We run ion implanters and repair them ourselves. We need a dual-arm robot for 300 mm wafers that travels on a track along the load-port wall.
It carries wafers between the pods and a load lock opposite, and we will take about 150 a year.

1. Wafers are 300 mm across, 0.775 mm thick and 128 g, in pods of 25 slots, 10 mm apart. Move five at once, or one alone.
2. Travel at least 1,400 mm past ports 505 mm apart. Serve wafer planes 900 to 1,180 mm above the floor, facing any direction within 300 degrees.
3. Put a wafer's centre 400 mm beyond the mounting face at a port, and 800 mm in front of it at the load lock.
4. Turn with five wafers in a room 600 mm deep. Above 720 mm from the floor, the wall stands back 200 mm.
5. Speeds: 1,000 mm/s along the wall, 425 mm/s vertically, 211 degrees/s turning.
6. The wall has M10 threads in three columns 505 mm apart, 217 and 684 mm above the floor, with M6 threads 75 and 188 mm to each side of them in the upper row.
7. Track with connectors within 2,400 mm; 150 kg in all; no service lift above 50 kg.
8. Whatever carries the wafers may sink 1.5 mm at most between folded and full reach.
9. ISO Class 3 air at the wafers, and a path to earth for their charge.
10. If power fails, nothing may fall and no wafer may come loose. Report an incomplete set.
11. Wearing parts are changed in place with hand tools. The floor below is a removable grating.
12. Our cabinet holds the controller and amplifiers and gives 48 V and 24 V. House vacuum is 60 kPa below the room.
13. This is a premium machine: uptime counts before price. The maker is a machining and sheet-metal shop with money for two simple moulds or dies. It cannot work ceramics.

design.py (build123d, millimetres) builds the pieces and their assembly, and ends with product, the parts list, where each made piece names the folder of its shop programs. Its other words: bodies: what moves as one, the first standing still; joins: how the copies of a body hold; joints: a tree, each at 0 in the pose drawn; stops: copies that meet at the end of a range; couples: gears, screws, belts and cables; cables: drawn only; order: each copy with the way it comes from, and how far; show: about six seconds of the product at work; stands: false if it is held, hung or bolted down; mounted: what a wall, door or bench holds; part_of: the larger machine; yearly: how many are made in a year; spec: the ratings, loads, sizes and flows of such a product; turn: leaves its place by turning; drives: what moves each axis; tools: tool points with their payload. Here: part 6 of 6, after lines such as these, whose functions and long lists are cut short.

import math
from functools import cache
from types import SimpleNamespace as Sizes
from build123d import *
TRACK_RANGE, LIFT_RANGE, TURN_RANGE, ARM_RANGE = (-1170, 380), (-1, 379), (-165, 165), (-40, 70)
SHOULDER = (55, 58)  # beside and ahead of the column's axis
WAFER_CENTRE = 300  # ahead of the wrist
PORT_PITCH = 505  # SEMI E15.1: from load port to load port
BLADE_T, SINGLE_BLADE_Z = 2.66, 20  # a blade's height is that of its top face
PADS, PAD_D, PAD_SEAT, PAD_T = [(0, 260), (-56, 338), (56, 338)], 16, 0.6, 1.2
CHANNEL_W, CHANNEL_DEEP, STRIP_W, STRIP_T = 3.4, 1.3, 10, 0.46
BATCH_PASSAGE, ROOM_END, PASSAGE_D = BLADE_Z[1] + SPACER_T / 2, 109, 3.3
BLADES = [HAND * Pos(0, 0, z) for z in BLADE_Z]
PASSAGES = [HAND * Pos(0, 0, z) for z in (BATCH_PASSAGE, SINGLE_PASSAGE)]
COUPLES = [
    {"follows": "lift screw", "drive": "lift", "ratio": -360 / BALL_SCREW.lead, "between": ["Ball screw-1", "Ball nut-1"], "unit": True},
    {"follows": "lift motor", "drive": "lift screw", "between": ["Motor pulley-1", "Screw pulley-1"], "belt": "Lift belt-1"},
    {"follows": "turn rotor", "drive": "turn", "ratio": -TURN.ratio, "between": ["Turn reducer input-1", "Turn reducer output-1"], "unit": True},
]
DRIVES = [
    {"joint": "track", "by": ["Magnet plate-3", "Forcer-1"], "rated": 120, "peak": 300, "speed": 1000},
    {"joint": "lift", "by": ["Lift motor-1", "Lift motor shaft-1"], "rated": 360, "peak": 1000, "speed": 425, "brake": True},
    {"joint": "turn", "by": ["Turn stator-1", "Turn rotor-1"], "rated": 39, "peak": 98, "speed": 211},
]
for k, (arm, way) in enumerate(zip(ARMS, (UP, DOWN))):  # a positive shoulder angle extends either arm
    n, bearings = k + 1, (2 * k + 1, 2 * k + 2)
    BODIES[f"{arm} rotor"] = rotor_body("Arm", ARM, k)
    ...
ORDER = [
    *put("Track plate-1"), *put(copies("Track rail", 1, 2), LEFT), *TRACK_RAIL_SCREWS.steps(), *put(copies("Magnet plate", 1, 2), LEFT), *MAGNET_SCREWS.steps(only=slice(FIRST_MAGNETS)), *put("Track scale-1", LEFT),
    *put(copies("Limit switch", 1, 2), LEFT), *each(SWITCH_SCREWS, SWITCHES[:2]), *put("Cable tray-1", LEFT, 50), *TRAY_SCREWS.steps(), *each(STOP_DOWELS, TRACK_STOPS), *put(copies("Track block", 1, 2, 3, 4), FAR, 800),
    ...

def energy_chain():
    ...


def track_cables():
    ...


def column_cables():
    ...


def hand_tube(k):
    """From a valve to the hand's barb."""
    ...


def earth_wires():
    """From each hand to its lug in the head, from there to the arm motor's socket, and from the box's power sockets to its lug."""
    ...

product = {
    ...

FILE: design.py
    # The controller slows track, lift and turn before their ends; ahead of each stop a limit switch makes the amplifier brake and then cuts it. A runaway carriage (60 kg at 1 m/s, 30 J) is stopped by a shock absorber with 1.6 kN.
    "stops": [{"joint": "track", "at": end, "between": [f"Striker-{n}", f"Shock absorber-{n}"]} for end, n in zip(TRACK_RANGE, (1, 2))]
    + [{"joint": "lift", "at": end, "between": ["Slide plate-1", f"Buffer-{n}"]} for end, n in zip(LIFT_RANGE, (1, 2))],
    "couples": COUPLES,
    "drives": DRIVES,
    # The hands move at 3 m/s2 at most. The four batch blades share one vacuum line, whose pressure switch tells a full set from a short one; odd wafers go on the single blade.
    "tools": [{"on": f"Blade-{n}", "at": [0, SHOULDER[1] + WAFER_CENTRE, round(BLADES[n - 1].position.Z, 2)], "payload_kg": 0.128 * wafers} for n, wafers in ((3, 4), (1, 1))],
    # The controller has its own cabinet, with five servo amplifiers, the supplies and the safety relay. Its stop button ramps the drives down (the track in 0.1 m), then cuts the 48 V and closes the brake.
    #   Whenever the 48 V is off, normally closed contactors short the windings of all five motors, which brakes them without power.
    # The lift brake opens only while the safety relay feeds it and the lift amplifier's brake output holds the junction board's transistor on. That output drops with the enable, at any fault and at either limit.
    #   At a limit it comes on again only for a move away from that end.
    #   The speed sensor counts the ball screw's pulley, 0.25 mm of lift a tooth; two teeth of difference from the motor's encoder are a fault, so a broken belt drops the lift by less than 5 mm.
    # 48 V, 20 A (40 A peak), from the amplifiers to three 20 A inlets. Each motor has a screened continuous-flex cable of its own, three cores, and a plug at its drive; two share a plug on the box:
    #   6 mm, 1 mm2, to the forcer (6 A, 15 A peak), the lift motor (6 A, 17 A peak) and the turn motor (9.2 A, 17 A peak); 5 mm, 0.5 mm2, with a fourth core for earth, to each arm motor (5.5 A, 12 A peak).
    #   The four lines to the head are robot cable and tube in polyurethane, rated for 180 degrees of twist a metre and heat-set to their coil; over 1 m is free between the slide's clamp and the head's.
    # 24 V, 2 A, from the cabinet to the signal inlet: 3 mm to each track limit switch, and two 6 mm cables to the junction board, which switches the brake (3 mm, 0.3 A) and fuses the rest for the fan (3 mm, 0.08 A),
    #   the lift limit switches, the speed sensor (3 mm each) and the head board (7 mm). The head board latches both valves open or shut with short pulses, and reads their pressure switches and the turn switch (3 mm each).
    # 5 V, 0.5 A on each board, from its own converter: the lift and turn encoders (4 mm each, junction board); each arm's encoder and winding thermistor (3 mm each, head board).
    #   The track's read head takes 5 V from its amplifier, by an inlet of its own (5 mm). Encoders answer over RS-485 pairs in the signal cables.
    # 3 V from a lithium cell on each board keeps its two encoders counting turns while the power is off; they report a low cell, which is changed with the 24 V on.
    # Earth: the power sockets' earth pins are wired to a lug in the box (2 mm), the arm motors' earth cores to two lugs in the head, and a 1 mm stranded wire from each of these to a lug in its hand.
    #   The cables' screens end on the connectors' metal shells, which sit on bare faces.
    # Vacuum, -60 kPa: 4 mm tube from the track's end to the manifold, and 3 mm from each valve to its hand.
    "cables": [*energy_chain(), *track_cables(), *column_cables(), hand_tube(0), hand_tube(1), *earth_wires()],
    "order": ORDER,
    "show": [
        {"move": {"track": -PORT_PITCH, "lift": 200, "turn": -90}, "seconds": 1.3},  # to a load port
        {"move": {"right shoulder": 65, "left shoulder": 65}, "seconds": 0.8},  # five blades into the pod
        {"move": {"lift": 208}, "seconds": 0.3},  # lift the wafers off their slots
        {"move": {"right shoulder": -30, "left shoulder": -30}, "seconds": 0.9},
        {"move": {"track": 300, "lift": 340, "turn": 90}, "seconds": 1.4},  # across to the load lock
        {"move": {"left shoulder": 65}, "seconds": 0.7},  # the single blade alone
        {"move": {"left shoulder": 0, "right shoulder": 0}, "seconds": 0.6},
        {"move": {"track": 0, "lift": 0, "turn": 0}, "seconds": 1.3},
    ],
    "stands": False,
    "mounted": ["Track plate-1"],
    "spec": {
        "grams": 130000,  # an estimate: robot 42 kg, cradle and carriage 18 kg, track 70 kg
        "volts": 48,
        "flows": [{"of": "air", "bar": 0.6, "in": list((blade * Pos(*PADS[0], (STRIP_T + CHANNEL_DEEP) / 2 - BLADE_T)).position), "out": list((passage * Pos(0, ROOM_END + 1, 0)).position), "bore": 0.8}
                  for blade, passage in zip((BLADES[4], BLADES[0]), PASSAGES)],
    },
}
